Mine rescue and survey teams need to map tunnels that may be flooded, smoke-filled or close to collapse before people enter. They need a tracked unmanned ground vehicle that drives in by remote control, scans as it goes, and carries a survey drone to where the ground becomes impassable. It must release the drone there and take it back. It works in mud, on rubble and over rails. Its sensors must be guarded against low beams. A hand button and a radio stop must each halt all vehicle motion while the computers stay alive. Crews must be able to change a track with hand tools, from outside the hull.

The customer supplies the drone and the lidar. The drone weighs 7 kg and stands on two 16 mm skid tubes, 340 mm long and 370 mm apart. The lidar is 103 mm across and 72 mm high, with a 1/4-20 thread and two 4 mm locating holes 88.9 mm apart. Its beams fan 15° to each side of its scan plane.

| Need | Target or limit |
|---|---|
| Volume | 20 a year |
| Size without drone | 1,550 long, 900 wide, 900 high (mm) |
| Height with drone | 1,200 mm |
| Mass with drone | 350 kg |
| Mean ground pressure | 10 kPa |
| Ground clearance, standing level | at least 130 mm |
| Speed on the level | at least 1.2 m/s |
| Slope | climb 30°, and hold there without power |
| Supply and running time | 48 V, 3 h |
| Protection | IP54 |
| Drone landing | 3 g |
| Lidar view | all round, to 50° above the horizon, renewed within 3 s |
| Build cost without drone and lidar | €30,000 |

---

**What 350 kg asks of the tracks**

I size everything at the mass limit of 350 kg, which weighs 3,434 N. At 10 kPa that needs 0.343 m² of track on the ground. Tracks 150 mm wide would each have to lie down for 1,145 mm, and the longer a track lies, the more torque it takes to turn on the spot. With a bought corded rubber track 205 mm wide, 838 mm is enough. I place the end road wheels 893 mm apart, and the sprocket and idler 1,110 mm apart and higher up, so that the track climbs at both ends.

The track runs on a radius of 80 mm at its cords. On a 30° slope the weight pulls back with 1,717 N, and I add 300 N for rolling in mud. Each side then needs 1,008 N x 0.08 m = 81 Nm. A turn on the spot with a friction of 0.7 needs 0.7 x 3,434 x 0.893 / 4 = 537 Nm. Over 550 mm between track centres that is 976 N a track, or 78 Nm. I therefore want about 110 Nm continuous, and twice that to break free.

**Two motors in a narrow hull**

Two tracks and their side plates leave the hull 330 mm of width. A motor with brake and encoder is 221 mm long, so two of them across the hull need 442 mm before any gearbox is added. I lay the motors fore and aft, each on a right-angle 20:1 gearbox at the tail. A motor gives 6.2 Nm, so after gear losses the sprocket has about 110 Nm rated and 220 Nm peak. At 3,500 rpm the sprocket turns at 175 rpm, or 1.47 m/s. A spring-applied 10 Nm brake on each motor holds 200 Nm at the sprocket, against the 69 Nm of the slope.

Track pull must not reach the gearbox. The drive shaft runs in a 6207 bearing on the hull wall and a 6004 in the side plate, and only its keyed tail enters the gearbox. That 25 mm tail, less its keyway, is the weakest section in torsion: 220 Nm over 2,786 mm³ gives 79 MPa. Doubled for the keyway's notch that is 158 MPa, against some 270 MPa that 42CrMo4 bears in reversed torsion. Each sprocket is two halves, one for each row of drive lugs, so the track can go on between them.

**Keeping twelve axles on the rubble**

Wheels fixed to the hull would put a whole side on one axle at the first stone. Twelve separate sprung arms would cost twelve dampers. I pair the six stations of each side on bogie beams that swing 15° each way, so the two wheels of a pair can differ by 40 to 46 mm in height. The front two bogies hang on a rocker with ±7°. The rear one hangs on a trailing arm with a bought coil-over damper. That is one damper a side.

If the pivot shafts stood out from the hull alone, one side's whole weight of 1,717 N on its rocker, at 110 mm, would bend a 20 mm shaft to 240 MPa. A drop off a ledge, which I take as three times the load, would give 720 MPa, close to the yield of 42CrMo4. So a 5 mm aluminium side plate carries the outer ends of the pivot shafts, drive shaft and idler axle, on two welded steel outriggers a side. The bushes of rocker and arm then sit right beside the supports. The outriggers pass 33 mm below the drive lugs of the top run, and polyethylene sliders above them carry its edges.

The idler slides in steel guides. Two springs of 426 N push it forward and hold the track at about 570 N, because each millimetre of idler travel takes up about 1.5 mm of track. In reverse the drive pull overcomes the springs and lays the idler on a back stop 8 mm behind its place.

**Hull, batteries and money**

The cost limit settles the battery. A lithium pack would save tens of kilograms but costs several times as much per watt-hour. Four sealed 12 V 55 Ah lead-acid batteries weigh 70 kg, which my mass estimate includes. They give 2,640 Wh and stand in the middle of the hull between two bulkheads. Charging gas leaves through a hood over them and air enters by two tail vents, each with 19 cm² free against the 15 cm² needed.

The cost limit also rules out moulds and castings. A €15,000 tool spread over 20 vehicles adds €750 to each. The hull is therefore laser-cut S235, welded: a 4 mm strip folded three times makes tail, floor and nose, and 5 mm sides close it. Steel costs mass, but the walls take threads and weld cheaply. Lids, fenders and side plates are laser-cut aluminium. Wheels, hubs and shafts are turned, and bogie beams are milled from plate. The drone's holders have shapes that are awkward to mill, so they are sintered in PA12.

**Seeing the roof, carrying the drone**

A level lidar sees only 15° up. I tilt it 45° and turn it about a vertical axis at 30 rpm, so it reaches 60° and renews the view every 2 s. The lidar weighs 0.83 kg and its centre lies 11.5 mm off the axis, so a 30° slope asks for 0.05 Nm plus seal friction. A frameless direct-drive motor gives 0.42 Nm without gears or backlash. Two crossed aluminium arches guard it and clear the turning lidar by about 12 mm.

The drone stands on the two fenders, in four holders whose mouths centre its skids. A servo in each swings a finger over the skid and under a printed keeper, so the keeper takes most of a lift and the servo's shaft the rest. In turning, the servo only overcomes friction, and its 0.5 Nm is 11 N at the finger's end.

**Wiring and the stop**

The stop button and radio receiver lie in series in both channels of a safety relay. The relay cuts the power of the contactor, latches, turntable and brakes, which then grip, and it disables both motor controllers. The computers stay on a separate 12 V feed. Cables to the nose run along the walls through notched bulkheads. The front lid's leads have loops, so that it lifts 200 mm before they are unplugged.

**Building and repairing it**

The welded hull gets its inner sliders and pivot shafts first, then trays, gearmotors and shaft housings. Suspension, inner wheels, track, outer wheels and side plate follow from outside. Fenders, batteries, lids, guard and drone come last. A track change reverses the outer half of this. The drone, fender, side plate, end bearing, outer wheels and sliders, outer sprocket half and outer idler guide come off, and no lid is opened.

**Check against the brief**

- Size without drone: met. It is 1,350 mm long, or 1,390 with the idler fully forward, 800 wide over the bolt heads and 792 high.
- Height with drone: met, 1,040 mm.
- Mass: I aim at 300 kg. I estimate 316 kg, too near the limit for an estimate to settle, so it is to be weighed with the wider guides on.
- Ground pressure: met, 9.4 kPa even at 350 kg.
- Clearance: met, 152 mm standing level. At full rear bump the heel of the hull comes down to about 109 mm.
- Speed: met, 1.47 m/s at the motors' top speed; rolling takes only 12 Nm of the 110.
- Slope: met on torque, 81 Nm needed of 110, and the brakes hold 200 Nm against 69. Grip is to be tested.
- Supply: met, 48 V. Three hours are to be tested: lead-acid gives perhaps three quarters of its rating at this rate, or 660 W on average, so long climbs will shorten the run. The energy of the buyer's hardest route must be added up.
- IP54: missed at the latch servos; the rest is to be tested. Both lids and the vents have gaskets, and the vents are rated IP55. The latch servos outside are plain hobby types: sealed ones must replace them. IP54 doesn't cover wading, and water deeper than about 290 mm reaches the tail vents: how deep must the robot go?
- Drone landing: strength is to be tested, at 7 kg x 3 g = 206 N. Taking the drone back is missed: the mouths catch a skid only within 6 mm sideways, and a hovering drone strays by centimetres, so it can't be relied on to land unaided. The holders need guides that flare wider, sideways and lengthwise, to suit a landing error still to be measured on the customer's drone; unaided landing is then to be tested.
- Lidar view: 60° and 2 s, but missed astern while the drone is aboard, and behind the guard's legs. What lies astern was scanned on the way in, and driving on uncovers what the legs hide: may both gaps stay, or does the buyer want a second lidar at the tail, which closes only the gap astern, with its cost and mass?
- Stop: provided by both routes for every drive of the vehicle but the lidar's enclosed scanner, which keeps turning; to be tested. The buyer must say whether the scanner may.
- Track change: possible with hand tools from outside, but slow.
- Guard against low beams, drone release, remote control underground, scanning in smoke, and driving in mud, on rubble and over rails: to be tested.
- Volume: met by processes that need no moulds.
- Cost: not costed; the parts list must be priced before release. Lead-acid batteries, two dampers and sheet-metal work serve it.

Three more weak spots stay open. Rated forward pull lifts the rear bogie and uses an estimated half of its bump travel; if rubble takes the rest, it needs a stiffer spring. In reverse the idler can free only 12 mm of track, but can't take up the 60 mm that the suspension can free: whether lugs then jump must be tested, and reverse torque limited if they do. The batteries lie under a lid with 22 screws, and the drone must come off first, as must any of the wider guides that reach in over the lid. Does that suit the crews?

**Open points**

The model that follows doesn't yet have these:

- Wider guides on the holders: they hold up its release, since the robot must take the drone back.
- Sealed latch servos: these hold it up too.
- A fuller lidar view: release waits only for the buyer's answer, unless that calls for the second lidar.

design.py (build123d, millimetres) builds the pieces and their assembly, and ends with product, the parts list, where each made piece names the folder of its shop programs. Its other words: bodies: what moves as one, the first standing still; joins: how the copies of a body hold; joints: a tree, each at 0 in the pose drawn; stops: copies that meet at the end of a range; loops: pins that close a linkage; couples: gears, screws, belts and cables; rolls: how it runs on the floor; springs: their two ends; cables: drawn only; order: each copy with the way it comes from, and how far; show: about six seconds of the product at work; along: threaded on before the wire is fixed; bends: pressed aside as the other moves; carries: the load of its use; yearly: how many are made in a year; spec: the ratings, loads, sizes and flows of such a product; drives: what moves each axis; tools: tool points with their payload. Part 1 of 5:

FILE: design.py
"""Tracked ground robot with a spinning lidar pack and a drone on its fenders. X forward, Y left, Z up."""

import math
from collections import defaultdict

from build123d import *


# Outlines are (x, z) corners with a radius; v is measured outward from the middle of a track.
SIDES = {"left": 1, "right": -1}
RUN, SLIP, TIGHT = 0.05, 0.03, 0.01  # off a shaft that runs or slips in its bore; on one that is pressed
N7 = P9 = 0.02  # off a bore that grips a bearing's outer ring, and off a keyway that grips its key
# Bushes, dowels, shaft seals and clinch nuts are sold oversize for their holes; they are drawn size on size
LEAD_IN = 0.5
EDGE_BREAK = 0.4  # on the cut edges that a hand meets: hull, fenders, side plates, lids and guard
CUT_PLAY = 0.2  # on a laser-cut hole that takes a spigot or a welded pin
CLEAR = {3: 3.4, 4: 4.5, 5: 5.5, 6: 6.6, 8: 9, 10: 11}
PITCH = {3: 0.5, 4: 0.7, 5: 0.8, 6: 1, 8: 1.25, 10: 1.5}
CLINCH = {4: (5.4, 7.9, 2), 6: (8.7, 11, 4)}  # hole, body diameter, body height
BONDED_SEALS = {8: (8.7, 10.6, 14, 1), 14: (14.7, 17.4, 22, 1.5)}  # inside of the lip and of the ring, outside, thickness
WASHERS = {4: (4.3, 9, 0.8), 5: (5.3, 10, 1), 8: (8.4, 24, 2), 10: (10.5, 30, 2.5)}  # ISO 7089, nylon, and two of ISO 7093

# Track
TRACK_Y, TRACK_W, TRACK_RIBS = 275, 205, 48
BELT_T, RIB_H, PAD_H = 10, 9, 14
RIB_W, PAD_W, EDGE_PAD, MIDDLE_PAD = 18, 8, 45, 80
LUG_V, LUG_W, LUG_H, LUG_ROOT, LUG_TIP = 31, 24, 16, 26, 12  # two rows of drive lugs
END_X, END_Z = 555, 330

# Hull
HULL_Y, WALL_T, TUB_T, TUB_BEND = 165, 5, 4, 5
BELLY_Z, HULL_TOP, NOSE_X, EAR_X, EAR_Z = 152, 430, 470, 625, 305
TAIL_X, TAIL_Z, HEEL_X = -635, 270, -520
INSIDE_Y, FLOOR_Z = HULL_Y - WALL_T, BELLY_Z + TUB_T
HULL_OUTLINE = [(TAIL_X, HULL_TOP, 2), (TAIL_X, TAIL_Z, 9), (HEEL_X, BELLY_Z, 9), (NOSE_X, BELLY_Z, 9), (EAR_X, EAR_Z, 70), (EAR_X, HULL_TOP, 85)]
TUB_LINE = [(TAIL_X, HULL_TOP), (TAIL_X, TAIL_Z), (HEEL_X, BELLY_Z), (NOSE_X, BELLY_Z), (NOSE_X, HULL_TOP)]
SLOPE = math.degrees(math.atan2(TAIL_Z - BELLY_Z, HEEL_X - TAIL_X))
NOSE_PORT, NOSE_PORT_Z = 32, {"camera": 261, "lamp": 194}
TAIL_PORT, TAIL_PORT_Z = 22, {"stop": 398, "isolator": 343, "charge": 292}
LATCH_PORT, LATCH_PORT_AT, LATCH_DEPTH, LATCH_ELBOW = 16, (134, 408), 15, (28, 29)  # y and z on the tail; the angled plug's axis and arm
VENT_PORT, VENT_FLANGE, VENT_DEPTH, VENT_AT = 63, 76, 10, (95, 330)  # two air inlets in the tail
HOOD_X, HOOD, HOOD_CORNER = 135, (72, 84), 6  # the outlet stands over the batteries: width, height
TOW_Y, TOW_AT, TOW_LUG, TOW_EYE = 120, 70, (100, 40, 50), (22, 26)  # down the slope from its top; base, top, height; hole and its height
PORT_PLAY, NOSE_DEPTH, TAIL_DEPTH, STOP_STROKE = 0.3, 20, 18, 4
RIM_T, RIM_W, CROSSBAR = 6, 18, (190, 240)
GASKET_T, GASKET_SQUEEZE = 2, 0.4  # EPDM of 40 Shore A
LID_Z = HULL_TOP + GASKET_T - GASKET_SQUEEZE
MAIN_LID, MAIN_LID_T, FRONT_LID, FRONT_LID_T = (TAIL_X, 209), 4, (212, 488), 8
LID_SCREW_Y = INSIDE_Y - RIM_W / 2
MAIN_LID_SCREWS = [(x, s * LID_SCREW_Y) for x in range(-604, 181, 112) for s in (1, -1)] + [(x, y) for x in (TAIL_X + TUB_T + RIM_W / 2, 199) for y in (-80, 0, 80)]
FRONT_LID_SCREWS = [(x, s * y) for x, y in ((290, LID_SCREW_Y), (410, LID_SCREW_Y), (226, 45), (457, 45)) for s in (1, -1)]
BULKHEAD_X, BULKHEAD_LIP, CABLE_WAY = (-183, 282), 28, (22, 34, 94)  # notch: depth, from and to above the floor
LIP_W, LIP_RELIEF = 88, 11  # beside the lip a drive motor can be drawn off its gearbox
BOSS_D, BOSS_H = 16, 12

# Side plates and fenders
SPAN, PLATE_T = 2 * (TRACK_Y - HULL_Y), 5
PLATE_Y = HULL_Y + SPAN
PLATE_OUTLINE = [(-626, 409, 62), (-626, 292, 100), (-538, 140, 18), (-485, 237, 40), (-340, 296, 110), (118, 178, 16), (193, 302, 110), (630, 254, 70), (630, 413, 70), (-257, 354, 150)]
OUTRIGGER_Z = 332  # their tops lie 33 under the drive lugs
OUTRIGGERS = [(BULKHEAD_X[0] - TUB_T / 2, OUTRIGGER_Z), (BULKHEAD_X[1] + TUB_T / 2, OUTRIGGER_Z)]  # in line with the bulkheads, they carry the side plate
OUTRIGGER_H, OUTRIGGER_T, OUTRIGGER_HAUNCH, TONGUE_H = 48, 8, (70, 95), 30
CLEAT_D, CLEAT_T, JIG_PLAY, TIP_L = 54, 10, 0.6, SPAN - 1.5  # sockets on the side plate's inner face
DECK_Z, FENDER_T, FENDER_BEND, FENDER_X = 465, 3, 4, (-640, 572)
FLAP_L, FLAP_ANGLE, FLAP_GAP = 70, 50, 8
OUTER_TABS, EAR_TAB = [(-552, 384), (61, 351), (552, 376)], (516, 392)
WALL_TABS = [(-398, 392), (105, 392)]  # screwed from outside, through the gap over the side plate
INNER_TABS = WALL_TABS + [EAR_TAB]
SKIRT_SCREWS, TIP_SCREW = [(x, 447) for x in range(-268, 89, 178)], (116, 208)  # spare fixing points, shut by their screws
SKIRT_TOP = DECK_Z - FENDER_T - FENDER_BEND
SKIRT = [(FENDER_X[0], SKIRT_TOP, 0), (-650, SKIRT_TOP, 0), (-696, 404, 3), (-575, 404, 5), (-552, 362, 10), (-529, 402, 5), (-510, 402, 5), (-487, 423, 5), (10, 423, 5), (38, 402, 10), (51, 339, 9), (71, 339, 9), (80, 402, 10), (100, 414, 10), (500, 414, 10), (545, 362, 10), (566, 362, 10), (FENDER_X[1], 414, 10), (FENDER_X[1], SKIRT_TOP, 0)]
WEB_Z, WEB_TAB = 432, 14
WEB = [(FENDER_X[0], SKIRT_TOP, 0), (FENDER_X[0], WEB_Z, 3), *[p for x, z in INNER_TABS for p in ((x - WEB_TAB, WEB_Z, 4), (x - WEB_TAB, z - WEB_TAB, 10), (x + WEB_TAB, z - WEB_TAB, 10), (x + WEB_TAB, WEB_Z, 4))], (FENDER_X[1], WEB_Z, 3), (FENDER_X[1], SKIRT_TOP, 0)]
SLIDER_L, SLIDER_H, SLIDER_W, SLIDER_RAMP, SLIDER_GRIP = 300, 44, 30, (30, 12), 18.5  # over each outrigger, one carries each edge of the top run
SLIDER_SCREWS, SLIDER_V = [(-100, -9.5), (100, -9.5)], 72  # the outer ones stand on brackets
SLIDER_BRACKET, BRACKET_LAP = (224, 22), 10
SLIDER_HOLE, SLIDER_RECESS, SLIDER_FLANGE = 9, 14, (13, 1.5)  # for flanged steel sleeves

# Road wheels and bogies
LARGE_R, SMALL_R = 75, 65
SLIDER_Z = END_Z + LARGE_R - 0.5 - SLIDER_H / 2
STATIONS = [(-465, LARGE_R), (-288, SMALL_R), (-86, SMALL_R), (68, SMALL_R), (251, SMALL_R), (428, LARGE_R)]
AXLES = [(x, PAD_H + BELT_T + r) for x, r in STATIONS]
BOGIES = {name: ((a[0] + b[0]) / 2, (a[1] + b[1]) / 2) for name, a, b in zip(("rear", "middle", "front"), AXLES[::2], AXLES[1::2])}
RIM_V, WHEEL_W, WHEEL_RIM, HUB_D, HUB_V = 58, 30, 7, 36, 94
SPOKES, SPOKE_W, WINDOW_R, WINDOW_CORNER, DISH = 5, 9, 22, 6, 8
WHEEL_BEARING, WHEEL_BEARING_V, END_FLOAT = (17, 40, 12), 41, 0.1  # 6203, close to the wheel; tight on the axle, it floats in its tube
TUBE_D, TUBE_COLLAR, TUBE_BORE, TUBE_GRIP, MUD_GAP = 47, 50, 34, 0.05, 1  # a boss of the wheel runs in the tube's mouth and keeps the mud off the seal
AXLE_COLLAR, AXLE_V, TAP_DEPTH = 22, HUB_V - 1, 23
BEAM_W, BEAM_R, HORN, NOTCH_Z, NOTCH_R = 50, 30, (28, 46), 23, 7
BOGIE_SWING, STOP_PIN_D, STOP_PIN_Z, STOP_PIN_PROUD = 15, 20, 38, 8  # the stop pin also ties the fork's two plates against the side load of a skid turn
NOTCH_X = STOP_PIN_Z * math.sin(math.radians(BOGIE_SWING)) + STOP_PIN_D / 2
PIVOT_D, BUSH_D, BUSH_L, BUSH_FLANGE, BUSH_T = 20, 23, 16.5, 30, 1.5
FORK_GAP, FORK_T, PIN_PROUD = 54, 8, 0.25  # 1 wider than a bushed beam; the pins go through both plates
PIVOT_THREAD, IDLER_THREAD, CASE_THREAD, PILLAR_THREAD = 18, 14, 10, 8  # depths of tapped holes

# Rockers, trailing arms and dampers
ROCKER, ARM, DAMPER_TOP, DAMPER_FOOT = (226, 312), (-132, 265), (-315, 319), (-438, 175)
ROCKER_OUTLINE = [(-35, 63, 24), (17, 63, 24), (17, 125, 30), (120, 222, 60), (295, 222, 45), (314, 68, 22), (366, 68, 24), (360, 250, 60), (312, 295, 30), (266, 295, 16), (252, 344, 25), (62, 360, 30), (62, 245, 30), (-35, 148, 40)]
ARM_OUTLINE = [(-402, 68, 24), (-351, 68, 24), (-345, 150, 60), (-280, 215, 80), (-95, 228, 34), (-95, 302, 34), (-310, 268, 80), (-385, 200, 40), (-466, 200, 22), (-466, 155, 20), (-402, 140, 20)]
ROCKER_SWING, ARM_DROOP, ARM_BUMP = 7, 2.5, 8
PIVOT_HUB_D, PIVOT_HUB_BORE, PIVOT_HUB_L = 32, 22, SPAN - 2 * BUSH_T - 0.5
SPIGOT_D, SPIGOT_L, SEALED_SPIGOT_L = 14, 4.5, 6  # the longer one centres its bolt's seal
PEG_AT, PEG_D, PEG_TIP, PEG_ROOT, PEG_ROOT_L = 130, 25, 20, 30, 70  # behind the rocker's pivot
BUFFER_D, BUFFER_L, PEG_SLOT = 35, 80, 38
EYE_D, EYE_W, DAMPER_D, ROD_D, SEAT_D, SEAT_T, SEAT_TOP, SEAT_FOOT = 32, 53, 30, 12, 50, 5, 30, 27
SPRING_D, SPRING_WIRE, SPRING_COILS = 50, 9, 7  # 1360 N at ride height and 5040 N at full bump; the rated pull takes half of the bump
SEAT_BOSS, BUMP_RUBBER = 3, (26, 20)
SLEEVE_D, SLEEVE_WALL, SLEEVE_L = 25, 2, (SPAN - EYE_W - 1) / 2


def damper_length(bump):
    """Eye to eye, with the trailing arm raised by so many degrees."""
    foot = Vector(DAMPER_FOOT[0] - ARM[0], DAMPER_FOOT[1] - ARM[1]).rotate(Axis.Z, -bump) + Vector(ARM)
    return (foot - Vector(DAMPER_TOP)).length


DAMPER_L = damper_length(0)
DAMPER_IN, DAMPER_OUT = DAMPER_L - damper_length(ARM_BUMP), damper_length(-ARM_DROOP) - DAMPER_L
SPRING_L = DAMPER_L - SEAT_TOP - SEAT_FOOT - 2 * SEAT_T
PISTON_AT, PISTON_T, PISTON_D, DAMPER_BODY_L = 80, 10, 24, 118

# Idlers and tensioners
IDLER_W, IDLER_SEAT, IDLER_WAIST, IDLER_BORE, IDLER_HUB_V, IDLER_HOLES = 18, 50, 74, 32, 82.5, (6, 53, 24)
IDLER_SCREWS = [(31 * math.cos(a), 31 * math.sin(a)) for a in (math.radians(60 + 120 * k) for k in range(3))]
# Two springs push each idler forward and hold the track at 570 N. A millimetre of their travel takes up 1.5 mm of track, so they follow
# all 60 mm that the suspension can free. In reverse the track's pull lays the idler on its back stop, which frees only 12 mm.
TAKE_UP, IDLER_SHIM = (-8, 40), (17.1, 24, 1)
IDLER_SPRING_D, IDLER_WIRE, IDLER_COILS, IDLER_SPRING_FREE, IDLER_SPRING_L = 24, 3.5, 25, 180, 120  # 7.1 N/mm, 426 N as fitted
SLIDE_X, SLIDE_H, SLIDE_T, SLIDE_PLAY = (-54, 14), 34, 16, 0.25
GUIDE_FRONT, GUIDE_H, GUIDE_T, GUIDE_FLOOR, GUIDE_WALL, GUIDE_CORNER, GUIDE_WINDOW, GUIDE_DOWEL = 52, 46, 26, 10, 12, 5.5, (-12, 28), 30  # window: front end, height
SPRING_ROD_D, ROD_STUD, SPRING_NUT = 15, 18, 9.2
# A pin through each slide and the axle runs in slots of the guide's rails, so the idler and the side plate's nose are tied to the hull's ear
IDLER_PIN_D, IDLER_PIN_L, IDLER_PIN_WALL, IDLER_PIN_SLIT = 5, 45, 1, 0.6  # ISO 8752
SLOT_Z, SLOT_W, SLOT_END_PLAY = 17, 6, 1  # from the guide's back; the rod's stops meet before the pin reaches an end

# Track drives; shaft and housing are measured outward from the hull's side
TEETH, POCKET_AT, POCKET_R, POCKET_MOUTH = 8, 60, 9, 29
SPROCKET_V, TOOTH_V, SPROCKET_HUB = 84, (28, 57), 60
DRIVE_BEARING, END_BEARING = (35, 72, 17), (20, 42, 12)  # 6207, 6004
SEAL = (45, 62, 7)  # its land is also the 6207's shoulder, which must be 42 across
SHAFT_D, SHAFT_TAIL_D, SHAFT_SHOULDER = DRIVE_BEARING[0], 25, 25
SHAFT_TAIL, SHAFT_STEP, BEARING_AT, END_BEARING_AT = -120, -17, -10, 202
SPROCKET_AT = (SPAN / 2 - SPROCKET_V, SPAN / 2 + SPROCKET_V)
SPROCKET_KEY, TAIL_KEY = (10, 8, 50, 5, 3.3), (8, 7, 50, 4, 3.3)  # DIN 6885: width, height, length, depth in shaft and in hub
SPROCKET_KEYS_AT, TAIL_KEY_AT = (SPAN / 2 - SPROCKET_V / 2, SPAN / 2 + SPROCKET_V / 2), -70
CIRCLIPS = {30: (28.6, 1.5, 3.5), 35: (33, 1.5, 3.9), 72: (75, 2.5, 6.4)}  # DIN 471 and 472: groove, thickness, width
GROOVE_PLAY = 0.1
HOUSING_PILOT, HOUSING_IN, FLANGE_D, FLANGE_T, HOUSING_NOSE, HOUSING_OUT, HOUSING_LAND, HOUSING_PCD = 90, -19, 136, 10, 76, 22, 56, 110
O_RING, O_GROOVE, HOUSING_HOLE = (122, 2), (2.8, 1.5), 8.5  # the O-ring lies outside the bolts
CUP_D, CUP_BOSS, CUP_BORE, CUP_FLOAT, CUP_NUT = 56, 35, 26, 1, (52, 8)  # M35 x 1.5; the cup floats each way in the side plate, and the bearing along it
GEAR_RATIO, GEARBOX, GEARBOX_NECK, MOTOR_FLANGE, MOTOR_PCD, MOTOR_PILOT = 20, (124, 130, 120), 100, 100, 115, 80
MOTOR_D, MOTOR_L, MOTOR_FLANGE_T, MOTOR_SHAFT, MOTOR_TAIL = 96, 162, 12, 19, 14
BRAKE_D, BRAKE_L, ENCODER_D, ENCODER_L = 103, 43, 58, 16
MOTOR_DRAW = 45  # a motor comes off its gearbox inside the hull

# Batteries and electrics
BATTERY, BATTERY_GAP, POST, POST_H, HANDLE = (229, 138, 208), 0.2, (90, 45), 14, (130, 22, 38)
BATTERY_X = sum(BULKHEAD_X) / 2
PAN_T, PAN_BEND, PAN_LIP, PAN_W = 2, 2, 20, 2 * BATTERY[1] + 11
BATTERY_Z = FLOOR_Z + PAN_T
CUSHION_T, CUSHION_SQUEEZE, BATTERY_PAD = 5, 1.5, (260, 14)  # the same foam lines the bulkheads and the pan's lips
CLAMP_Z = BATTERY_Z + BATTERY[2] + CUSHION_T - CUSHION_SQUEEZE
CLAMP_W, CLAMP_H, CLAMP_T, CLAMP_BEND, CLAMP_SCREW = 56, 22, 3, 3, 19
STUD_NECK, STUD_HEAD, STUD_PLAY = 10, (20, 4), 0.3  # the clamp's forked front end hooks under it, so the front lid stays on
TRAY_T, UNIT_FOOT, UNIT_EAR, PLUG = 4, 3, 7, (9, 12, 10)
POWER_TRAY, POWER_BOSSES = (-355, 300, 224), [(x, s * y) for x, y in ((-497, 26), (-220, 52)) for s in (-1, 1)]  # middle x, length, width
NOSE_TRAY, NOSE_BOSSES = (367, 130, 272), [(x, y) for x in (318, 416) for y in (-126, 126)]
MOUNT_D, MOUNT_H = 20, 15
POWER_Z, NOSE_Z = FLOOR_Z + BOSS_H, FLOOR_Z + BOSS_H + MOUNT_H
# Cased units: x, y, turn, size, and the places of their plugs along the case
POWER_UNITS = {
    "Contactor": (-462, 0, 90, (54, 54, 55), (-18, 18)),
    "Fuse holder": (-228, 0, 90, (56, 32, 26), ()),
    "Earth bar": (-256, -84, 0, (64, 26, 16), ()),
    "Safety relay": (-256, 84, 0, (64, 40, 24), (-26, -13, 0, 13, 26)),
    "Converter 24 V": (-368, 80, 0, (104, 54, 22), (-22, -4)),
    "Converter 12 V": (-368, -80, 0, (104, 54, 22), (-22, -4)),
    "Branch fuses": (-272, 0, 90, (56, 36, 22), (-21, -7, 7, 21)),  # like the main fuse, in reach between the motors
    "Stop receiver": (-468, 88, 0, (40, 36, 18), (-13, 0, 13)),
}
NOSE_UNITS = {
    "Computer": (367, -70, 0, (100, 88, 55), (-39, -13, 13, 39)),
    "Fuse block": (367, -8, 0, (90, 24, 22), (-35, -21, -7, 7, 21, 35)),
    "Ethernet switch": (367, 32, 0, (90, 44, 26), (-33, -11, 11, 33)),
    "Mesh radio": (367, 87, 0, (96, 54, 32), (-36, -12, 12, 36)),
}
CONTROLLER, CONTROLLER_AT, CONTROLLER_PLUGS, POWER_PLUG = (160, 84, 32), (-370, 226), (-68, -44, -12, 20, 48, 68), (16, 18, PLUG[2])
CONTROLLER_HOLES = [(x * (CONTROLLER[0] / 2 + UNIT_EAR), z * 30) for x in (-1, 1) for z in (-1, 1)]
BOARD_T, SAFETY_BOARD, SAFETY_BOARD_CORNER, SAFETY_BOARD_X, BOARD_INSET, STANDOFF_L = 1.6, (120, 90), 3, -365, 5, 12
SAFETY_HOLES = [(x * (SAFETY_BOARD[0] / 2 - BOARD_INSET), y * (SAFETY_BOARD[1] / 2 - BOARD_INSET)) for x in (-1, 1) for y in (-1, 1)]
SAFETY_PLUGS = {"supply": (-40, 38), "relay": (-20, 38), "left CAN": (0, 38), "computer": (20, 38), "left brake": (40, 38), "contactor": (-53, 0), "left latches": (53, 12), "right latches": (53, -12),
                "battery": (-40, -38), "pilot": (-20, -38), "right CAN": (0, -38), "safe": (20, -38), "right brake": (40, -38)}
CLIP_X, CLIP_Z, CLIP = (-100, 50, 180), 220, (20, 50, 17)

# Lidar pack: the dome's underside is its z = 0
PACK_X, PACK_W, PACK_CORNER = 352, 125, 10
PLINTH_D, PLINTH_BORE, PLINTH_H, PLINTH_PILOT, PLINTH_SPIGOT, PLINTH_PCD, PLINTH_HOLE = 110, 74, 58, 80, 4, 94, 6
CASE_H, CASE_WALL, CASE_FLOOR, CASE_POCKET_R, CASE_SCREW = 64, 4, 8, 28, 54.5
CASE_FINS, CASE_GROOVE = (16, 26, 36, 46), (3, 1.5)
DECK_PLATE_Z = LID_Z + FRONT_LID_T
THIN_GASKET, THIN_GAP = 1, 0.8  # free and squeezed
CASE_Z = DECK_PLATE_Z + PLINTH_H + 2 * THIN_GAP
PACK_Z = CASE_Z + CASE_H + THIN_GAP
DOME_FLANGE, DOME_R, DOME_TOP_R, DOME_H, DOME_ARC = 4, 72, 35, 53, 54
LENS_D, LENS_Z, LENS_DEPTH, LENS_WAY, LENS_WAY_AT, CAMERA_L = 16, 20, 28, 8, 38, 18
STATOR, STATOR_AT, ROTOR_BORE, WINDING_ROOM = (50, 35, 14), 4, 26, 48  # frameless motor
HEAD_BEARING, HEAD_BEARINGS_AT, HEAD_LAND, WAVE_H = (30, 42, 7), (25, 46), 38, 2  # the upper one lies flush, so that water runs off
HEAD_D, HEAD_GAP, HEAD_COLLAR, HEAD_TAIL, HEAD_TAIL_D, HEAD_BORE, HEAD_BORE_TO, HEAD_EXIT = 60, 0.5, 33, -8, 20, 13, 66, (8, 60)
HEAD_Z = HEAD_BEARINGS_AT[1] + HEAD_BEARING[2] + HEAD_GAP
LIDAR_TILT, LIDAR_HEADING, LIDAR_FOOT, LIDAR_GRIP = 45, 135, (-17.5, 101), 7.5  # the middle of the head's slanted face
LIDAR_D, LIDAR_BANDS, LIDAR_PINS = 103, (19, 38, 15), 88.9  # 16-beam puck: 1/4-20 thread, two 4 mm locating holes
LIDAR_SEAT_D, LIDAR_SEAT_T, HEAD_DOWEL, LIDAR_RECESS = 100, 5, 18, 12
DIAMOND_D, DIAMOND_LAND, DIAMOND_W, DIAMOND_SHANK = 3.95, 1, 3.4, 3  # the second locating pin: over its two lands, their width, across its relieved sides, and its shank
CODE_RING, CODE_READER_AT, SLIP_RING, SLIP_FLANGE, SLIP_SCREWS = (34, 4), 14, (12.4, 26), (26, 2.5), 19
TURN_BOARD, TURN_BOARD_CORNER, TURN_BOARD_DROP, TURN_HOLES, TURN_BOARD_HOLE = (84, 72), 4, 15, [(x * 32, y * 32) for x in (-1, 1) for y in (-1, 1)], 10
PACK_UNITS = {"Pack computer": (0, -22, 0, (64, 46, 12), (-26, -13, 0, 13, 26)), "Inertial unit": (0, 46, 0, (20, 18, 8), (0,))}
TURN_PLUGS = {"computer": (-30, 0), "motor": (-21, 0)}
PACK_SOCKETS = [(-13, 18), (13, 18)]

# Guard and antennas
GUARD_R, GUARD_W, GUARD_T, GUARD_TOP = 180, 26, 10, 792
FOOT, FOOT_T, FOOT_SCREWS = (36, 70), 8, 54
LEG_AT = (GUARD_R - GUARD_W / 2) * math.cos(math.radians(45))
GUARD_Z = DECK_PLATE_Z + FOOT_T
BRACKET, BRACKET_SCREWS, AERIAL_AT, RADIO_Z = (60, 36, 18), 20, 37, 528
ANTENNAS = {"left": ("Radio antenna", "upper", 1, RADIO_Z), "right": ("Radio antenna", "lower", 1, RADIO_Z), "stop": ("Stop antenna", "upper", -1, 630)}  # piece, arch, leg, height
BRACKET_GRIP, ANTENNA_KNUCKLE = 12, 18
ANTENNA_SOCKET_R, ANTENNA_PLUG = 88, 26

# Drone and its holders: the skids' axes lie at the drone's z = 0
DRONE_X, SKID_Y, SKID_Z, SKID_D, SKID_L, HOLDER_X = -315, 185, 520, 16, 340, 127
HOLDER, HOLDER_IN, HOLDER_FLOOR, HOLDER_SCREWS = (66, 70, 62), 22, 6, [(-24, 0), (24, 0)]
MOUTH, END_RAMP, SKID_CAP, CAP_PLAY = 28, 16, 24, 1.5  # the mouth centres the skid, and the ramp its end cap
SERVO, SERVO_AXIS, SERVO_EARS, SERVO_DOWN, SERVO_Y = (40.4, 20, 36.7), 10.1, 49.5, 26.7, 27  # standard hobby servo
SPLINE, SPLINE_TOP, SERVO_LEAD = 5.9, 15.4, (SERVO_AXIS, 0, 4 - SERVO_DOWN)  # 25 teeth
HORN_HUB, HORN_W, HORN_L, HORN_T, HORN_WEB, HORN_SOCKET, PRINT_PLAY = 8.3, 6, 19, 2, 1.2, 3.3, 0.3  # the servo's arm lies in a pocket of the finger
FINGER_W, FINGER_T, FINGER_L, FINGER_Z, KEEPER, KEEPER_GAP = 18, 6, 45, SKID_D / 2 + 1, 4, 0.8
DRONE_ARM, DRONE_MOTOR_Z, DRONE_MOTOR, PROP_D, PROP_TURNS = 237, 385, (38, 42), 430, (100, 20, -15, 160)
DRONE_SHELL = [(-118, 56, 26, 352), (-95, 100, 52, 354), (-20, 118, 66, 353), (60, 112, 62, 353), (104, 76, 40, 352)]  # x, width, height, middle
DRONE_CORE, DRONE_CORE_Z, DRONE_HIP = (112, 100, 140), 188, (102, 250)
DRONE_PLUG, DRONE_PLUG_AT = (14, 38), (215, 78)
SCANNER, SCANNER_X, SCANNER_LIDAR, DRONE_BATTERY_AT = (268, 78, 62), 26, (100, 72), (26, 212)


# Sketches and features that several pieces share
UP = (Align.CENTER, Align.CENTER, Align.MIN)
DOWN = (Align.CENTER, Align.CENTER, Align.MAX)


def rounded(corners, origin=(0, 0)):
    """A face through (x, y, radius) corners."""
    points = [(x - origin[0], y - origin[1]) for x, y, _ in corners]
    turn = sum(a[0] * b[1] - a[1] * b[0] for a, b in zip(points, points[1:] + points[:1]))
    with BuildSketch() as face:
        Polygon(*(points if turn > 0 else points[::-1]), align=None)
        for point, (*_, radius) in zip(points, corners):
            if radius:
                fillet(face.vertices().sort_by_distance(point)[0], radius)
    return face.sketch


def section(*corners):
    """Half the section of a round piece through (diameter, z) corners; a third number chamfers that corner."""
    points, spots = [], [Vector(c[0] / 2, c[1]) for c in corners]
    for k, corner in enumerate(corners):
        ways = [(spots[(k + step) % len(spots)] - spots[k]).normalized() for step in (-1, 1)]
        points += [spots[k] + way * corner[2] for way in ways] if len(corner) > 2 else [spots[k]]
    with BuildSketch(Plane.XZ) as half:
        Polygon(*[(p.X, p.Y) for p in points], align=None)
    return half.sketch


def folded(line, t, bend, plane):
    """The edge of a bent sheet whose outside runs along line, turning left at each corner."""
    points = [Vector(p) for p in line]
    left = [(b - a).normalized().rotate(Axis.Z, 90) for a, b in zip(points, points[1:])]
    inside = [p + (a + b) * (t / (1 + a.dot(b))) for p, a, b in zip(points, left[:1] + left, left + left[-1:])]
    bent = lambda k, radius: radius if 0 < k < len(line) - 1 else 0
    return plane * rounded([(p.X, p.Y, bent(k, bend + t)) for k, p in enumerate(points)] + [(p.X, p.Y, bent(k, bend)) for k, p in enumerate(inside)][::-1])


def tapped(d, depth, plane):
    """A blind tapped hole below plane, with its tap drill running on."""
    core, end = d - PITCH[d], depth + 3 * PITCH[d]
    with BuildPart() as hole:
        revolve(section((0, 0), (d, 0), (d, -depth), (core, -depth), (core, -end), (0, -end - 0.18 * core)), Axis.Z)
    return plane * hole.part


def drilled(d, depth, plane):
    with BuildPart() as hole:
        revolve(section((0, 0), (d, 0), (d, -depth), (0, -depth - 0.3 * d)), Axis.Z)
    return plane * hole.part


def rod(a, b, d, d_end=None):
    a, b = Vector(a), Vector(b)
    plane = Plane(a, z_dir=b - a)
    return Solid.make_cone(d / 2, d_end / 2, (b - a).length, plane) if d_end else Solid.make_cylinder(d / 2, (b - a).length, plane)


def ring(bore, d, h, edge=0):
    edge = (edge,) if edge else ()
    with BuildPart() as part:
        revolve(section((bore, 0, *edge), (d, 0, *edge), (d, h, *edge), (bore, h, *edge)), Axis.Z)
    return part.part


def square(pcd):
    """Four holes on a circle, at 45 degrees."""
    return [(x * pcd / 2 / math.sqrt(2), y * pcd / 2 / math.sqrt(2)) for x in (-1, 1) for y in (-1, 1)]


def ears(x, y, turn, size, _):
    """The two screws of a cased unit."""
    return [(x + s * (size[0] / 2 + UNIT_EAR) * math.cos(math.radians(turn)), y + s * (size[0] / 2 + UNIT_EAR) * math.sin(math.radians(turn))) for s in (-1, 1)]


def holes(places, d):
    """A sketch of discs for round holes, which the caller cuts or adds."""
    with BuildSketch() as circles:
        with Locations(*places):
            Circle(d / 2)
    return circles.sketch


# Hull
PEG = (ROCKER[0] - PEG_AT, ROCKER[1])
SLIDER_HOLES = [(x + along, SLIDER_Z + up) for x, _ in OUTRIGGERS for along, up in SLIDER_SCREWS]
WALL_TAPS = {6: SLIDER_HOLES + WALL_TABS, 4: [(CONTROLLER_AT[0] + x, CONTROLLER_AT[1] + z) for x, z in CONTROLLER_HOLES]}
HOUSING_SCREWS = [(x - END_X, END_Z + z) for x, z in square(HOUSING_PCD)]


def frame_holes():
    """What the hull's side and the side plate both have: three pivots, and the idler guide's bolt and dowel."""
    with BuildSketch() as both:
        add(holes([ROCKER, ARM, DAMPER_TOP], SPIGOT_D + CUT_PLAY))
        add(holes([(END_X, END_Z)], CLEAR[8]))
        add(holes([(END_X + GUIDE_DOWEL, END_Z)], 6 + CUT_PLAY))
    return both.sketch


def make_hull_side():
    with BuildPart() as side:
        with BuildSketch():
            add(rounded(HULL_OUTLINE))
            add(frame_holes(), mode=Mode.SUBTRACT)
            add(holes([(-END_X, END_Z)], HOUSING_PILOT + CUT_PLAY), mode=Mode.SUBTRACT)
            add(holes([PEG], SPIGOT_D + CUT_PLAY), mode=Mode.SUBTRACT)
            add(holes(HOUSING_SCREWS, CLEAR[8]), mode=Mode.SUBTRACT)
            add(holes([EAR_TAB], CLEAR[6]), mode=Mode.SUBTRACT)
            for d, places in WALL_TAPS.items():
                add(holes(places, d), mode=Mode.SUBTRACT)
        extrude(amount=WALL_T)
    return side.part


def nose_port(name):
    return Plane((NOSE_X, 0, NOSE_PORT_Z[name]), x_dir=(0, 1, 0), z_dir=(1, 0, 0))


def tail_port(z, y=0):
    return Plane((TAIL_X, y, z), x_dir=(0, -1, 0), z_dir=(-1, 0, 0))


def tail_pair(y, z):
    return [tail_port(z, side * y) for side in SIDES.values()]


TAIL_PORTS = {TAIL_PORT: [tail_port(z) for z in TAIL_PORT_Z.values()], LATCH_PORT: tail_pair(*LATCH_PORT_AT), VENT_PORT: tail_pair(*VENT_AT)}


def make_hull_tub():
    with BuildPart() as tub:
        extrude(folded(TUB_LINE, TUB_T, TUB_BEND, Plane.XZ), amount=INSIDE_Y, both=True)
        top = tub.edges().group_by(Axis.Z)[-1].sort_by(Axis.X)
        chamfer([top[0], top[-1]], EDGE_BREAK)
        for d, ports in {NOSE_PORT: [nose_port(name) for name in NOSE_PORT_Z], **TAIL_PORTS}.items():
            with Locations(*ports):
                Cylinder((d + PORT_PLAY) / 2, TUB_T, align=DOWN, mode=Mode.SUBTRACT)
    return tub.part


def make_tow_lug():
    """Stands on the tail's slope; its eye takes a shackle, for towing, craning and tying down."""
    base, top, high = TOW_LUG
    with BuildPart() as lug:
        with BuildSketch():
            add(rounded([(-base / 2, 0, 0), (base / 2, 0, 0), (top / 2, high, 22), (-top / 2, high, 22)]))
            add(holes([(0, TOW_EYE[1])], TOW_EYE[0]), mode=Mode.SUBTRACT)
        extrude(amount=OUTRIGGER_T)
    return lug.part


def bulkhead_notches():
    depth, low, high = CABLE_WAY
    with BuildSketch() as notches:
        with Locations(*[(s * INSIDE_Y, (low + high) / 2) for s in (1, -1)]):
            RectangleRounded(2 * depth, high - low, 8)
        with Locations(*[(s * (LIP_W + INSIDE_Y) / 2, CLAMP_Z - FLOOR_Z - LIP_RELIEF) for s in (1, -1)]):
            RectangleRounded(INSIDE_Y, 2 * BULKHEAD_LIP, 1.5, align=(Align.CENTER, Align.MIN))
    return notches.sketch


BULKHEAD_LINE = [(BULKHEAD_LIP, CLAMP_Z - FLOOR_Z), (0, CLAMP_Z - FLOOR_Z), (0, 0)]


def make_bulkhead():
    """Stands on z = 0 with its face to the batteries at x = 0; its lip carries the battery clamp."""
    with BuildPart() as bulkhead:
        extrude(folded(BULKHEAD_LINE, TUB_T, TUB_BEND, Plane.XZ), amount=INSIDE_Y, both=True)
        extrude(Plane.YZ * bulkhead_notches(), amount=BULKHEAD_LIP, mode=Mode.SUBTRACT)
        with Locations((CLAMP_SCREW, 0, CLAMP_Z - FLOOR_Z)):
            Hole(CLEAR[6] / 2, TUB_T)
    return bulkhead.part


def rim_face(hole):
    back, front = TAIL_X + TUB_T, NOSE_X - TUB_T
    with BuildSketch() as rim:
        with Locations(((back + front) / 2, 0)):
            Rectangle(front - back, 2 * INSIDE_Y)
        for a, b in ((back + RIM_W, CROSSBAR[0]), (CROSSBAR[1], front - RIM_W)):
            with Locations(((a + b) / 2, 0)):
                RectangleRounded(b - a, 2 * (INSIDE_Y - RIM_W), 8, mode=Mode.SUBTRACT)
        add(holes(MAIN_LID_SCREWS + FRONT_LID_SCREWS, hole), mode=Mode.SUBTRACT)
    return rim.sketch


def make_hull_rim():
    with BuildPart() as rim:
        extrude(rim_face(5), amount=RIM_T)
    return rim.part


def make_lid_gasket():
    with BuildPart() as gasket:
        extrude(rim_face(CLEAR[5]), amount=GASKET_T)
    return gasket.part


def make_weld_boss():
    with BuildPart() as boss:
        revolve(section((6, 0), (BOSS_D, 0, LEAD_IN), (BOSS_D, BOSS_H, LEAD_IN), (6, BOSS_H)), Axis.Z)
    return boss.part


def channel(width, high):
    return [(-width / 2, high), (-width / 2, 0), (width / 2, 0), (width / 2, high)]


PAN_L, PAN_LINE = BULKHEAD_X[1] - BULKHEAD_X[0] - 30, channel(PAN_W, PAN_LIP)


def make_battery_pan():
    with BuildPart() as pan:
        extrude(folded(PAN_LINE, PAN_T, PAN_BEND, Plane.YZ), amount=PAN_L / 2, both=True)
    return pan.part


CLAMP_L, CLAMP_LINE = BULKHEAD_X[1] - BULKHEAD_X[0] + 2 * BULKHEAD_LIP + 4, channel(CLAMP_W, CLAMP_H)
CLAMP_SCREWS = [(s * ((BULKHEAD_X[1] - BULKHEAD_X[0]) / 2 + CLAMP_SCREW), 0) for s in (-1, 1)]


CLAMP_SCREW_AT, CLAMP_STUD_AT = CLAMP_SCREWS
CLAMP_DRAW = STUD_HEAD[0] + 2  # so far back, its fork is clear of the stud


def clamp_openings():
    """The screw's hole at the rear, and the fork at the front."""
    with BuildSketch() as openings:
        add(holes([CLAMP_SCREW_AT], CLEAR[6]))
        with Locations((CLAMP_STUD_AT[0] + CLAMP_DRAW / 2, 0)):
            SlotCenterToCenter(CLAMP_DRAW + 2, STUD_NECK + 2 * STUD_PLAY)
    return openings.sketch


def make_battery_clamp():
    with BuildPart() as clamp:
        extrude(folded(CLAMP_LINE, CLAMP_T, CLAMP_BEND, Plane.YZ), amount=CLAMP_L / 2, both=True)
        extrude(clamp_openings(), amount=CLAMP_T, mode=Mode.SUBTRACT)
    return clamp.part


def make_clamp_stud():
    """Its shoulder lies on z = 0, on the front bulkhead's lip."""
    (head, t), spigot, neck = STUD_HEAD, CLEAR[6] - CUT_PLAY, CLAMP_T + STUD_PLAY
    with BuildPart() as stud:
        revolve(section((0, -2 * TUB_T), (spigot, -2 * TUB_T, LEAD_IN), (spigot, 0), (STUD_NECK, 0), (STUD_NECK, neck), (head, neck, 1), (head, neck + t, LEAD_IN), (0, neck + t)), Axis.Z)
    return stud.part


def make_battery_cushion():
    with BuildPart() as cushion:
        with BuildSketch():
            RectangleRounded(PAN_L - CLAMP_DRAW, CLAMP_W - 2 * (CLAMP_T + CLAMP_BEND), 4)
        extrude(amount=CUSHION_T)
    return cushion.part


def make_battery_pad():
    with BuildPart() as pad:
        with BuildSketch():
            RectangleRounded(*BATTERY_PAD, 3)
        extrude(amount=CUSHION_T)
    return pad.part


def lid_face(ends, screws):
    with BuildSketch() as lid:
        with Locations((sum(ends) / 2, 0)):
            RectangleRounded(ends[1] - ends[0], 2 * INSIDE_Y + 4, 6)
        add(holes(screws, CLEAR[5]), mode=Mode.SUBTRACT)
    return lid.sketch


def make_main_lid():
    with BuildPart() as lid:
        extrude(lid_face(MAIN_LID, MAIN_LID_SCREWS), amount=MAIN_LID_T)
        with Locations((HOOD_X, 0)):
            Hole((VENT_PORT + PORT_PLAY) / 2)
    return lid.part


FEET = [(PACK_X + x * LEG_AT, y * LEG_AT) for x in (-1, 1) for y in (-1, 1)]
FOOT_HOLES = [(x, y + s * FOOT_SCREWS / 2) for x, y in FEET for s in (-1, 1)]
ARCHES = {"upper": Plane((PACK_X, 0, GUARD_Z), x_dir=(1, 1, 0), z_dir=(1, -1, 0)), "lower": Plane((PACK_X, 0, GUARD_Z), x_dir=(1, -1, 0), z_dir=(-1, -1, 0))}
ANTENNA_SOCKETS = {name: tuple(ARCHES[which].from_local_coords((leg * ANTENNA_SOCKET_R, 0, (GUARD_T + BRACKET[2]) / 2)))[:2] for name, (_, which, leg, _) in ANTENNAS.items()}
PLINTH_SCREWS = [(PACK_X + x, y) for x, y in square(PLINTH_PCD)]


def make_front_lid():
    with BuildPart() as lid:
        with BuildSketch():
            add(lid_face(FRONT_LID, FRONT_LID_SCREWS))
            add(holes([(PACK_X, 0)], PLINTH_PILOT + CUT_PLAY), mode=Mode.SUBTRACT)
            add(holes(PLINTH_SCREWS, CLEAR[4]), mode=Mode.SUBTRACT)
            add(holes(FOOT_HOLES, 5), mode=Mode.SUBTRACT)
            add(holes(ANTENNA_SOCKETS.values(), 12), mode=Mode.SUBTRACT)  # M12 x 1.5
        extrude(amount=FRONT_LID_T)
    return lid.part


def tray_face(tray, bosses, units):
    middle, length, width = tray
    with BuildSketch() as face:
        with Locations((middle, 0)):
            RectangleRounded(length, width, 8)
        add(holes(bosses, CLEAR[6]), mode=Mode.SUBTRACT)
        add(holes([hole for unit in units.values() for hole in ears(*unit)], 4), mode=Mode.SUBTRACT)
    return face.sketch


STANDOFFS, STANDOFF_D = [(SAFETY_BOARD_X + x, y) for x, y in SAFETY_HOLES], 4.2


def make_power_tray():
    with BuildPart() as tray:
        extrude(tray_face(POWER_TRAY, POWER_BOSSES, POWER_UNITS), amount=TRAY_T)
        with Locations(*STANDOFFS):
            Hole(STANDOFF_D / 2)
    return tray.part


def make_nose_tray():
    with BuildPart() as tray:
        extrude(tray_face(NOSE_TRAY, NOSE_BOSSES, NOSE_UNITS), amount=TRAY_T)
    return tray.part


def make_safety_board():
    with BuildPart() as board:
        with BuildSketch():
            RectangleRounded(*SAFETY_BOARD, SAFETY_BOARD_CORNER)
            add(holes(SAFETY_HOLES, 3.2), mode=Mode.SUBTRACT)
        extrude(amount=BOARD_T)
    return board.part


# Side plates and fenders
def make_side_plate():
    with BuildPart() as plate:
        with BuildSketch():
            add(rounded(PLATE_OUTLINE))
            add(frame_holes(), mode=Mode.SUBTRACT)
            add(holes([(-END_X, END_Z)], CUP_BOSS + 2 * CUP_FLOAT), mode=Mode.SUBTRACT)
            add(holes(OUTER_TABS + [TIP_SCREW], CLINCH[6][0]), mode=Mode.SUBTRACT)
        extrude(amount=PLATE_T)
    return plate.part


def make_outrigger():
    """Its x runs outward from the hull's side."""
    top, (reach, drop), step, tongue = OUTRIGGER_H / 2, OUTRIGGER_HAUNCH, SPAN - CLEAT_T - 1, TONGUE_H / 2
    outline = [(0, top, 0), (0, -drop, 0), (12, -drop, 6), (reach, -top, 20), (step, -top, 2), (step, -tongue, 1), (TIP_L, -tongue, 2), (TIP_L, tongue, 2), (step, tongue, 1), (step, top, 2)]
    with BuildPart() as outrigger:
        extrude(rounded(outline), amount=OUTRIGGER_T)
    return outrigger.part


def make_plate_cleat():
    """Its slot takes an outrigger's tongue; turned a quarter, its bore takes the stop peg."""
    with BuildPart() as cleat:
        with BuildSketch():
            Circle(CLEAT_D / 2)
            Rectangle(OUTRIGGER_T + JIG_PLAY, TONGUE_H + JIG_PLAY, mode=Mode.SUBTRACT)
            Circle((PEG_TIP + JIG_PLAY) / 2, mode=Mode.SUBTRACT)
        extrude(amount=CLEAT_T)
    return cleat.part


FENDER_Y = (HULL_Y, PLATE_Y + PLATE_T + FENDER_T)
FLAP_W = FENDER_Y[1] - FENDER_Y[0] - 2 * FLAP_GAP
FLAP_X = FENDER_X[0] - 8


def holder_place(side, end):
    """Under the skid's axis, on the fender; the holder's y points outward."""
    return Location((DRONE_X + end * HOLDER_X, side * SKID_Y, DECK_Z), (0, 0, 0 if side > 0 else 180))


def holder_nuts(side):
    return [tuple((holder_place(side, end) * Pos(x, y)).position)[:2] for end in (-1, 1) for x, y in HOLDER_SCREWS]


def fender(side):
    """The left fender, or with side -1 its mirror image, drilled for the holders of that side."""
    inner, outer = FENDER_Y
    tip = Vector(FLAP_X, DECK_Z) + Vector(-FLAP_L, 0).rotate(Axis.Z, FLAP_ANGLE)
    deck = [(outer, SKIRT_TOP - 1), (outer, DECK_Z), (inner, DECK_Z), (inner, SKIRT_TOP - 1)]
    with BuildPart() as sheet:
        extrude(folded(deck, FENDER_T, FENDER_BEND, Plane.YZ.offset(FENDER_X[0])), amount=FENDER_X[1] - FENDER_X[0])
        for outline, screws, nuts, y in ((SKIRT, OUTER_TABS, SKIRT_SCREWS, outer), (WEB, WALL_TABS, [EAR_TAB], inner + FENDER_T)):
            with BuildSketch(Plane.XZ.offset(-y)):
                add(rounded(outline))
                add(holes(screws, CLEAR[6]), mode=Mode.SUBTRACT)
                add(holes(nuts, CLINCH[6][0]), mode=Mode.SUBTRACT)
            extrude(amount=FENDER_T)
        flap = [(FENDER_X[0], DECK_Z), (FLAP_X, DECK_Z), (tip.X, tip.Y)]
        extrude(folded(flap, FENDER_T, FENDER_BEND, Plane.XZ.offset(FLAP_GAP - outer)), amount=FLAP_W)
        through = lambda edge: abs(edge.length - FENDER_T) < 1e-4
        cut = [edge for face in sheet.faces() if any(map(through, face.edges())) for edge in face.edges() if not through(edge) and not edge.is_closed]
        chamfer([edge for edge in cut if abs(edge.center().Z - SKIRT_TOP) > 1e-4], EDGE_BREAK)  # all round, but for the nook behind the skirt's bend
        if side < 0:
            mirror(about=Plane.XZ, mode=Mode.REPLACE)
        with Locations(*[(x, y, DECK_Z) for x, y in holder_nuts(side)]):
            Hole(CLINCH[4][0] / 2, FENDER_T)
    return sheet.part


def make_left_fender():
    return fender(1)


def make_right_fender():
    return fender(-1)


def slider_face():
    x, y, (run, drop) = SLIDER_L / 2, SLIDER_H / 2, SLIDER_RAMP
    return rounded([(-x, -y, 3), (x, -y, 3), (x, y - drop, 3), (x - run, y, 40), (run - x, y, 40), (-x, y - drop, 3)])


def make_track_slider():
    with BuildPart() as slider:
        extrude(slider_face(), amount=SLIDER_W / 2, both=True)
        with Locations(*[(x, y, SLIDER_W / 2) for x, y in SLIDER_SCREWS]):
            CounterBoreHole(SLIDER_HOLE / 2, SLIDER_RECESS / 2, SLIDER_W - SLIDER_GRIP)
    return slider.part


def make_slider_bracket():
    """About the middle of its slider; its notch straddles an outrigger, and its top passes under the drive lugs."""
    (length, high), middle, seat, notch = SLIDER_BRACKET, SLIDER_SCREWS[0][1], OUTRIGGER_Z + OUTRIGGER_H / 2 - SLIDER_Z, (OUTRIGGER_T + CUT_PLAY) / 2
    half = [(notch, seat, 0), (notch, seat - BRACKET_LAP, 1), (4 * notch, seat - BRACKET_LAP, 8), (length / 2, middle - high / 2, 8), (length / 2, middle + high / 2, 8)]
    with BuildPart() as bracket:
        with BuildSketch():
            add(rounded(half + [(-x, y, r) for x, y, r in half[::-1]]))
            add(holes(SLIDER_SCREWS, 6), mode=Mode.SUBTRACT)
        extrude(amount=WALL_T)
    return bracket.part


# Track
CORNERS = [(-END_X, END_Z), AXLES[0], AXLES[-1], (END_X, END_Z)]


def track_loop(offset_by):
    with BuildSketch() as loop:
        Polygon(*CORNERS, align=None)
        offset(amount=LARGE_R + offset_by)
    return loop.sketch


def rib_places():
    """On the cords, from the back of the sprocket on; each place's y points outward."""
    cord = track_loop(BELT_T / 2).wire()
    start, middle = cord.param_at_point((-END_X - LARGE_R - BELT_T / 2, END_Z)), cord.center(CenterOf.BOUNDING_BOX)
    for k in range(TRACK_RIBS):
        at = (start + k / TRACK_RIBS) % 1
        out = (cord % at).rotate(Axis.Z, 90)
        out *= math.copysign(1, out.dot(cord @ at - middle))
        yield Location(cord @ at, math.degrees(math.atan2(-out.X, out.Y)))


def make_track():
    ribs, back = list(rib_places()), BELT_T / 2
    rib = [(-RIB_W / 2, 0), (RIB_W / 2, 0), (RIB_W / 2, back), (PAD_W / 2 + 1, back + RIB_H), (-PAD_W / 2 - 1, back + RIB_H), (-RIB_W / 2, back)]
    pad = [(-PAD_W / 2, back), (PAD_W / 2, back), (PAD_W / 2, back + PAD_H), (-PAD_W / 2, back + PAD_H)]
    lug = [(-LUG_ROOT / 2, 0), (-LUG_ROOT / 2, -back), (-LUG_TIP / 2, -back - LUG_H), (LUG_TIP / 2, -back - LUG_H), (LUG_ROOT / 2, -back), (LUG_ROOT / 2, 0)]
    rows = [(pad, ribs[1::2], -TRACK_W / 2, EDGE_PAD), (pad, ribs[1::2], TRACK_W / 2 - EDGE_PAD, EDGE_PAD), (pad, ribs[::2], -MIDDLE_PAD / 2, MIDDLE_PAD), (lug, ribs, LUG_V, LUG_W), (lug, ribs, -LUG_V - LUG_W, LUG_W)]
    with BuildPart() as track:
        with BuildSketch():
            add(track_loop(BELT_T))
            add(track_loop(0), mode=Mode.SUBTRACT)
            with Locations(*ribs):
                Polygon(*rib, align=None)
        extrude(amount=TRACK_W / 2, both=True)
        for outline, places, v, width in rows:
            with BuildSketch(Plane.XY.offset(v)):
                with Locations(*places):
                    Polygon(*outline, align=None)
            extrude(amount=width)
    return track.part


# Road wheels and bogies: round pieces have v as their z
def wheel_window(r):
    """The opening between two spokes, about the x axis."""
    with BuildSketch() as window:
        Circle(r - WHEEL_RIM)
        Circle(WINDOW_R, mode=Mode.SUBTRACT)
        half = math.radians(180 / SPOKES)
        tip = SPOKE_W / 2 / math.sin(half)
        Polygon((tip, 0), (tip + r, -r * math.tan(half)), (tip + r, r * math.tan(half)), align=None, mode=Mode.INTERSECT)
        fillet(window.vertices(), WINDOW_CORNER)
    return window.sketch


WHEEL_BACK, WHEEL_LAND = WHEEL_BEARING_V + WHEEL_BEARING[2], 24  # it bears on the inner ring

def wheel_blank(r):
    bore, boss, back, face = WHEEL_BEARING[0], WHEEL_BEARING[1] - MUD_GAP, WHEEL_BACK, RIM_V + WHEEL_W
    with BuildPart() as wheel:
        revolve(section((bore, back, LEAD_IN), (WHEEL_LAND, back), (WHEEL_LAND, back + MUD_GAP), (boss, back + MUD_GAP, LEAD_IN), (boss, RIM_V), (2 * r, RIM_V, 1.5), (2 * r, face, 1.5), (HUB_D, face),
                        (HUB_D, HUB_V, 1.5), (bore, HUB_V, LEAD_IN)), Axis.Z)
    return wheel.part


def road_wheel(r):
    with BuildPart() as wheel:
        add(wheel_blank(r))
        with BuildSketch(Plane.XY.offset(RIM_V)):
            with PolarLocations(0, SPOKES):
                add(wheel_window(r))
        extrude(amount=WHEEL_W, mode=Mode.SUBTRACT)
        with BuildSketch(Plane.XY.offset(RIM_V + WHEEL_W)):
            Circle(r - WHEEL_RIM)
            Circle(HUB_D / 2, mode=Mode.SUBTRACT)
        extrude(amount=-DISH, mode=Mode.SUBTRACT)
    return wheel.part


def make_large_wheel():
    return road_wheel(LARGE_R)


def make_small_wheel():
    return road_wheel(SMALL_R)


def shaft_ends(half, thread, depth):
    return [tapped(thread, depth, Plane((0, 0, s * half), z_dir=(0, 0, s))) for s in (1, -1)]


def make_wheel_axle():
    d, seat = WHEEL_BEARING[0], WHEEL_BEARING_V
    with BuildPart() as axle:
        revolve(section((0, 0), (AXLE_COLLAR, 0), (AXLE_COLLAR, seat, 0.3), (d + TIGHT, seat), (d + TIGHT, WHEEL_BACK - 1), (d - SLIP, WHEEL_BACK - 0.5), (d - SLIP, AXLE_V, LEAD_IN), (0, AXLE_V)), Axis.Z)
        mirror(about=Plane.XY)
        add(shaft_ends(AXLE_V, 10, TAP_DEPTH), mode=Mode.SUBTRACT)
    return axle.part


TUBE_V = RIM_V - MUD_GAP


def make_axle_tube():
    """Pressed through the beam up to its collar; it holds the bearings far apart."""
    seat, shoulder, grip, entry, half = WHEEL_BEARING[1], WHEEL_BEARING_V - END_FLOAT, TUBE_D + TUBE_GRIP, TUBE_D - CUT_PLAY, BEAM_W / 2
    with BuildPart() as tube:
        revolve(section((seat, -TUBE_V, LEAD_IN), (TUBE_COLLAR, -TUBE_V, LEAD_IN), (TUBE_COLLAR, -half), (grip, -half), (grip, half - 1), (entry, half), (entry, TUBE_V, LEAD_IN), (seat, TUBE_V, LEAD_IN),
                        (seat, shoulder), (TUBE_BORE, shoulder), (TUBE_BORE, -shoulder), (seat, -shoulder)), Axis.Z)
    return tube.part


def stations_of(bogie):
    first = 2 * list(BOGIES).index(bogie)
    return first, first + 1


def beam_axles(bogie):
    return [(AXLES[k][0] - BOGIES[bogie][0], AXLES[k][1] - BOGIES[bogie][1]) for k in stations_of(bogie)]


def beam_face(bogie):
    """About its pivot; the stop pin stands in the notch between the two horns."""
    (x0, z0), (x1, z1) = beam_axles(bogie)
    horn, top = HORN
    return rounded([(x0 - BEAM_R, z0 - BEAM_R, BEAM_R - 2), (x1 + BEAM_R, z1 - BEAM_R, BEAM_R - 2), (x1 + BEAM_R, z1 + BEAM_R - 3, BEAM_R - 2), (horn, top, 20), (NOTCH_X, top, 3), (NOTCH_X, NOTCH_Z, NOTCH_R),
                    (-NOTCH_X, NOTCH_Z, NOTCH_R), (-NOTCH_X, top, 3), (-horn, top, 20), (x0 - BEAM_R, z0 + BEAM_R - 3, BEAM_R - 2)])


def beam(bogie):
    with BuildPart() as part:
        extrude(beam_face(bogie), amount=BEAM_W / 2, both=True)
        Hole(BUSH_D / 2)
        with Locations(*beam_axles(bogie)):
            Hole(TUBE_D / 2)
        mouths = [e for e in part.edges().filter_by(GeomType.CIRCLE) if e.is_closed and abs(e.arc_center.Z) > BEAM_W / 2 - 1]
        chamfer(mouths, LEAD_IN)
    return part.part


def make_end_beam():
    return beam("front")


def make_middle_beam():
    return beam("middle")


PIN_V = FORK_GAP / 2 + FORK_T + PIN_PROUD


def make_bogie_pin():
    """A washer is bolted on each end; neither draws the fork together."""
    half = PIN_V
    with BuildPart() as pin:
        revolve(section((0, -half), (PIVOT_D - RUN, -half, LEAD_IN), (PIVOT_D - RUN, half, LEAD_IN), (0, half)), Axis.Z)
        add(shaft_ends(half, 8, PIVOT_THREAD), mode=Mode.SUBTRACT)
    return pin.part


# Rockers and trailing arms, about their pivots
def fork_plate(outline, pivot, bogies, opening):
    spot = lambda x, z: (x - pivot[0], z - pivot[1])
    with BuildPart() as plate:
        with BuildSketch():
            add(rounded(outline, pivot))
            Circle((PIVOT_HUB_D + CUT_PLAY) / 2, mode=Mode.SUBTRACT)
            add(holes([spot(*BOGIES[b]) for b in bogies], PIVOT_D), mode=Mode.SUBTRACT)
            add(holes([spot(BOGIES[b][0], BOGIES[b][1] + STOP_PIN_Z) for b in bogies], STOP_PIN_D + CUT_PLAY), mode=Mode.SUBTRACT)
            add(opening, mode=Mode.SUBTRACT)
        extrude(amount=FORK_T)
    return plate.part


def make_rocker_plate():
    """The ends of its slot meet the buffer on the stop peg."""
    half = ROCKER_SWING - math.degrees((PEG_SLOT - BUFFER_D) / 2 / PEG_AT)
    with BuildSketch() as slot:
        SlotArc(Edge.make_circle(PEG_AT, start_angle=180 - half, end_angle=180 + half), PEG_SLOT)
    return fork_plate(ROCKER_OUTLINE, ROCKER, ("middle", "front"), slot.sketch)


def make_arm_plate():
    return fork_plate(ARM_OUTLINE, ARM, ("rear",), holes([Vector(DAMPER_FOOT) - Vector(ARM)], PIVOT_D))


def make_pivot_hub():
    half = PIVOT_HUB_L / 2
    with BuildPart() as hub:
        revolve(section((PIVOT_HUB_BORE, 0), (PIVOT_HUB_D, 0), (PIVOT_HUB_D, half, LEAD_IN), (BUSH_D, half, LEAD_IN), (BUSH_D, half - BUSH_L), (PIVOT_HUB_BORE, half - BUSH_L)), Axis.Z)
        mirror(about=Plane.XY)
    return hub.part


STOP_PIN_L = FORK_GAP + 2 * (FORK_T + STOP_PIN_PROUD)


def make_stop_pin():
    with BuildPart() as pin:
        Cylinder(STOP_PIN_D / 2, STOP_PIN_L)  # stands out of each plate, for a 6 mm fillet weld all round
    return pin.part


PIVOT_ENDS = {1: (SPAN / 2 + SPIGOT_L, 8, PIVOT_THREAD), -1: (SPAN / 2 + SEALED_SPIGOT_L, 10, TAP_DEPTH)}  # at the side plate and at the hull: reach, thread, depth


def make_pivot_shaft():
    half, outer, inner = SPAN / 2, PIVOT_ENDS[1][0], -PIVOT_ENDS[-1][0]
    with BuildPart() as shaft:
        revolve(section((0, inner), (SPIGOT_D, inner, LEAD_IN), (SPIGOT_D, -half), (PIVOT_D - RUN, -half, LEAD_IN), (PIVOT_D - RUN, half, LEAD_IN), (SPIGOT_D, half), (SPIGOT_D, outer, LEAD_IN), (0, outer)), Axis.Z)
        add([tapped(d, depth, Plane((0, 0, way * end), z_dir=(0, 0, way))) for way, (end, d, depth) in PIVOT_ENDS.items()], mode=Mode.SUBTRACT)
    return shaft.part


def make_stop_peg():
    """Welded to the hull; its tip lies in a cleat of the side plate."""
    step = SPAN - CLEAT_T - 1
    with BuildPart() as peg:
        revolve(section((0, -SPIGOT_L), (SPIGOT_D, -SPIGOT_L, LEAD_IN), (SPIGOT_D, 0), (PEG_ROOT, 0), (PEG_ROOT, PEG_ROOT_L, LEAD_IN), (PEG_D, PEG_ROOT_L), (PEG_D, step, 1), (PEG_TIP, step), (PEG_TIP, TIP_L, 1.5), (0, TIP_L)), Axis.Z)
    return peg.part


def make_damper_sleeve():
    return ring(SLEEVE_D - 2 * SLEEVE_WALL, SLEEVE_D, SLEEVE_L)


def make_damper_spring():
    coil = Edge.make_helix(SPRING_L / SPRING_COILS, SPRING_L, (SPRING_D - SPRING_WIRE) / 2)
    with BuildPart() as spring:
        with BuildSketch(Plane(coil @ 0, z_dir=coil % 0)):
            Circle(SPRING_WIRE / 2)
        sweep(path=coil, is_frenet=True)
        Box(2 * SPRING_D, 2 * SPRING_D, SPRING_L, align=UP, mode=Mode.INTERSECT)  # ground ends
    return spring.part


def damper_eye(at):
    with BuildPart() as eye:
        with Locations(Location((0, 0, at), (90, 0, 0))):
            Cylinder(EYE_D / 2, 24)
            Cylinder(SLEEVE_D / 2, EYE_W)
            Hole(PIVOT_D / 2)
    return eye.part
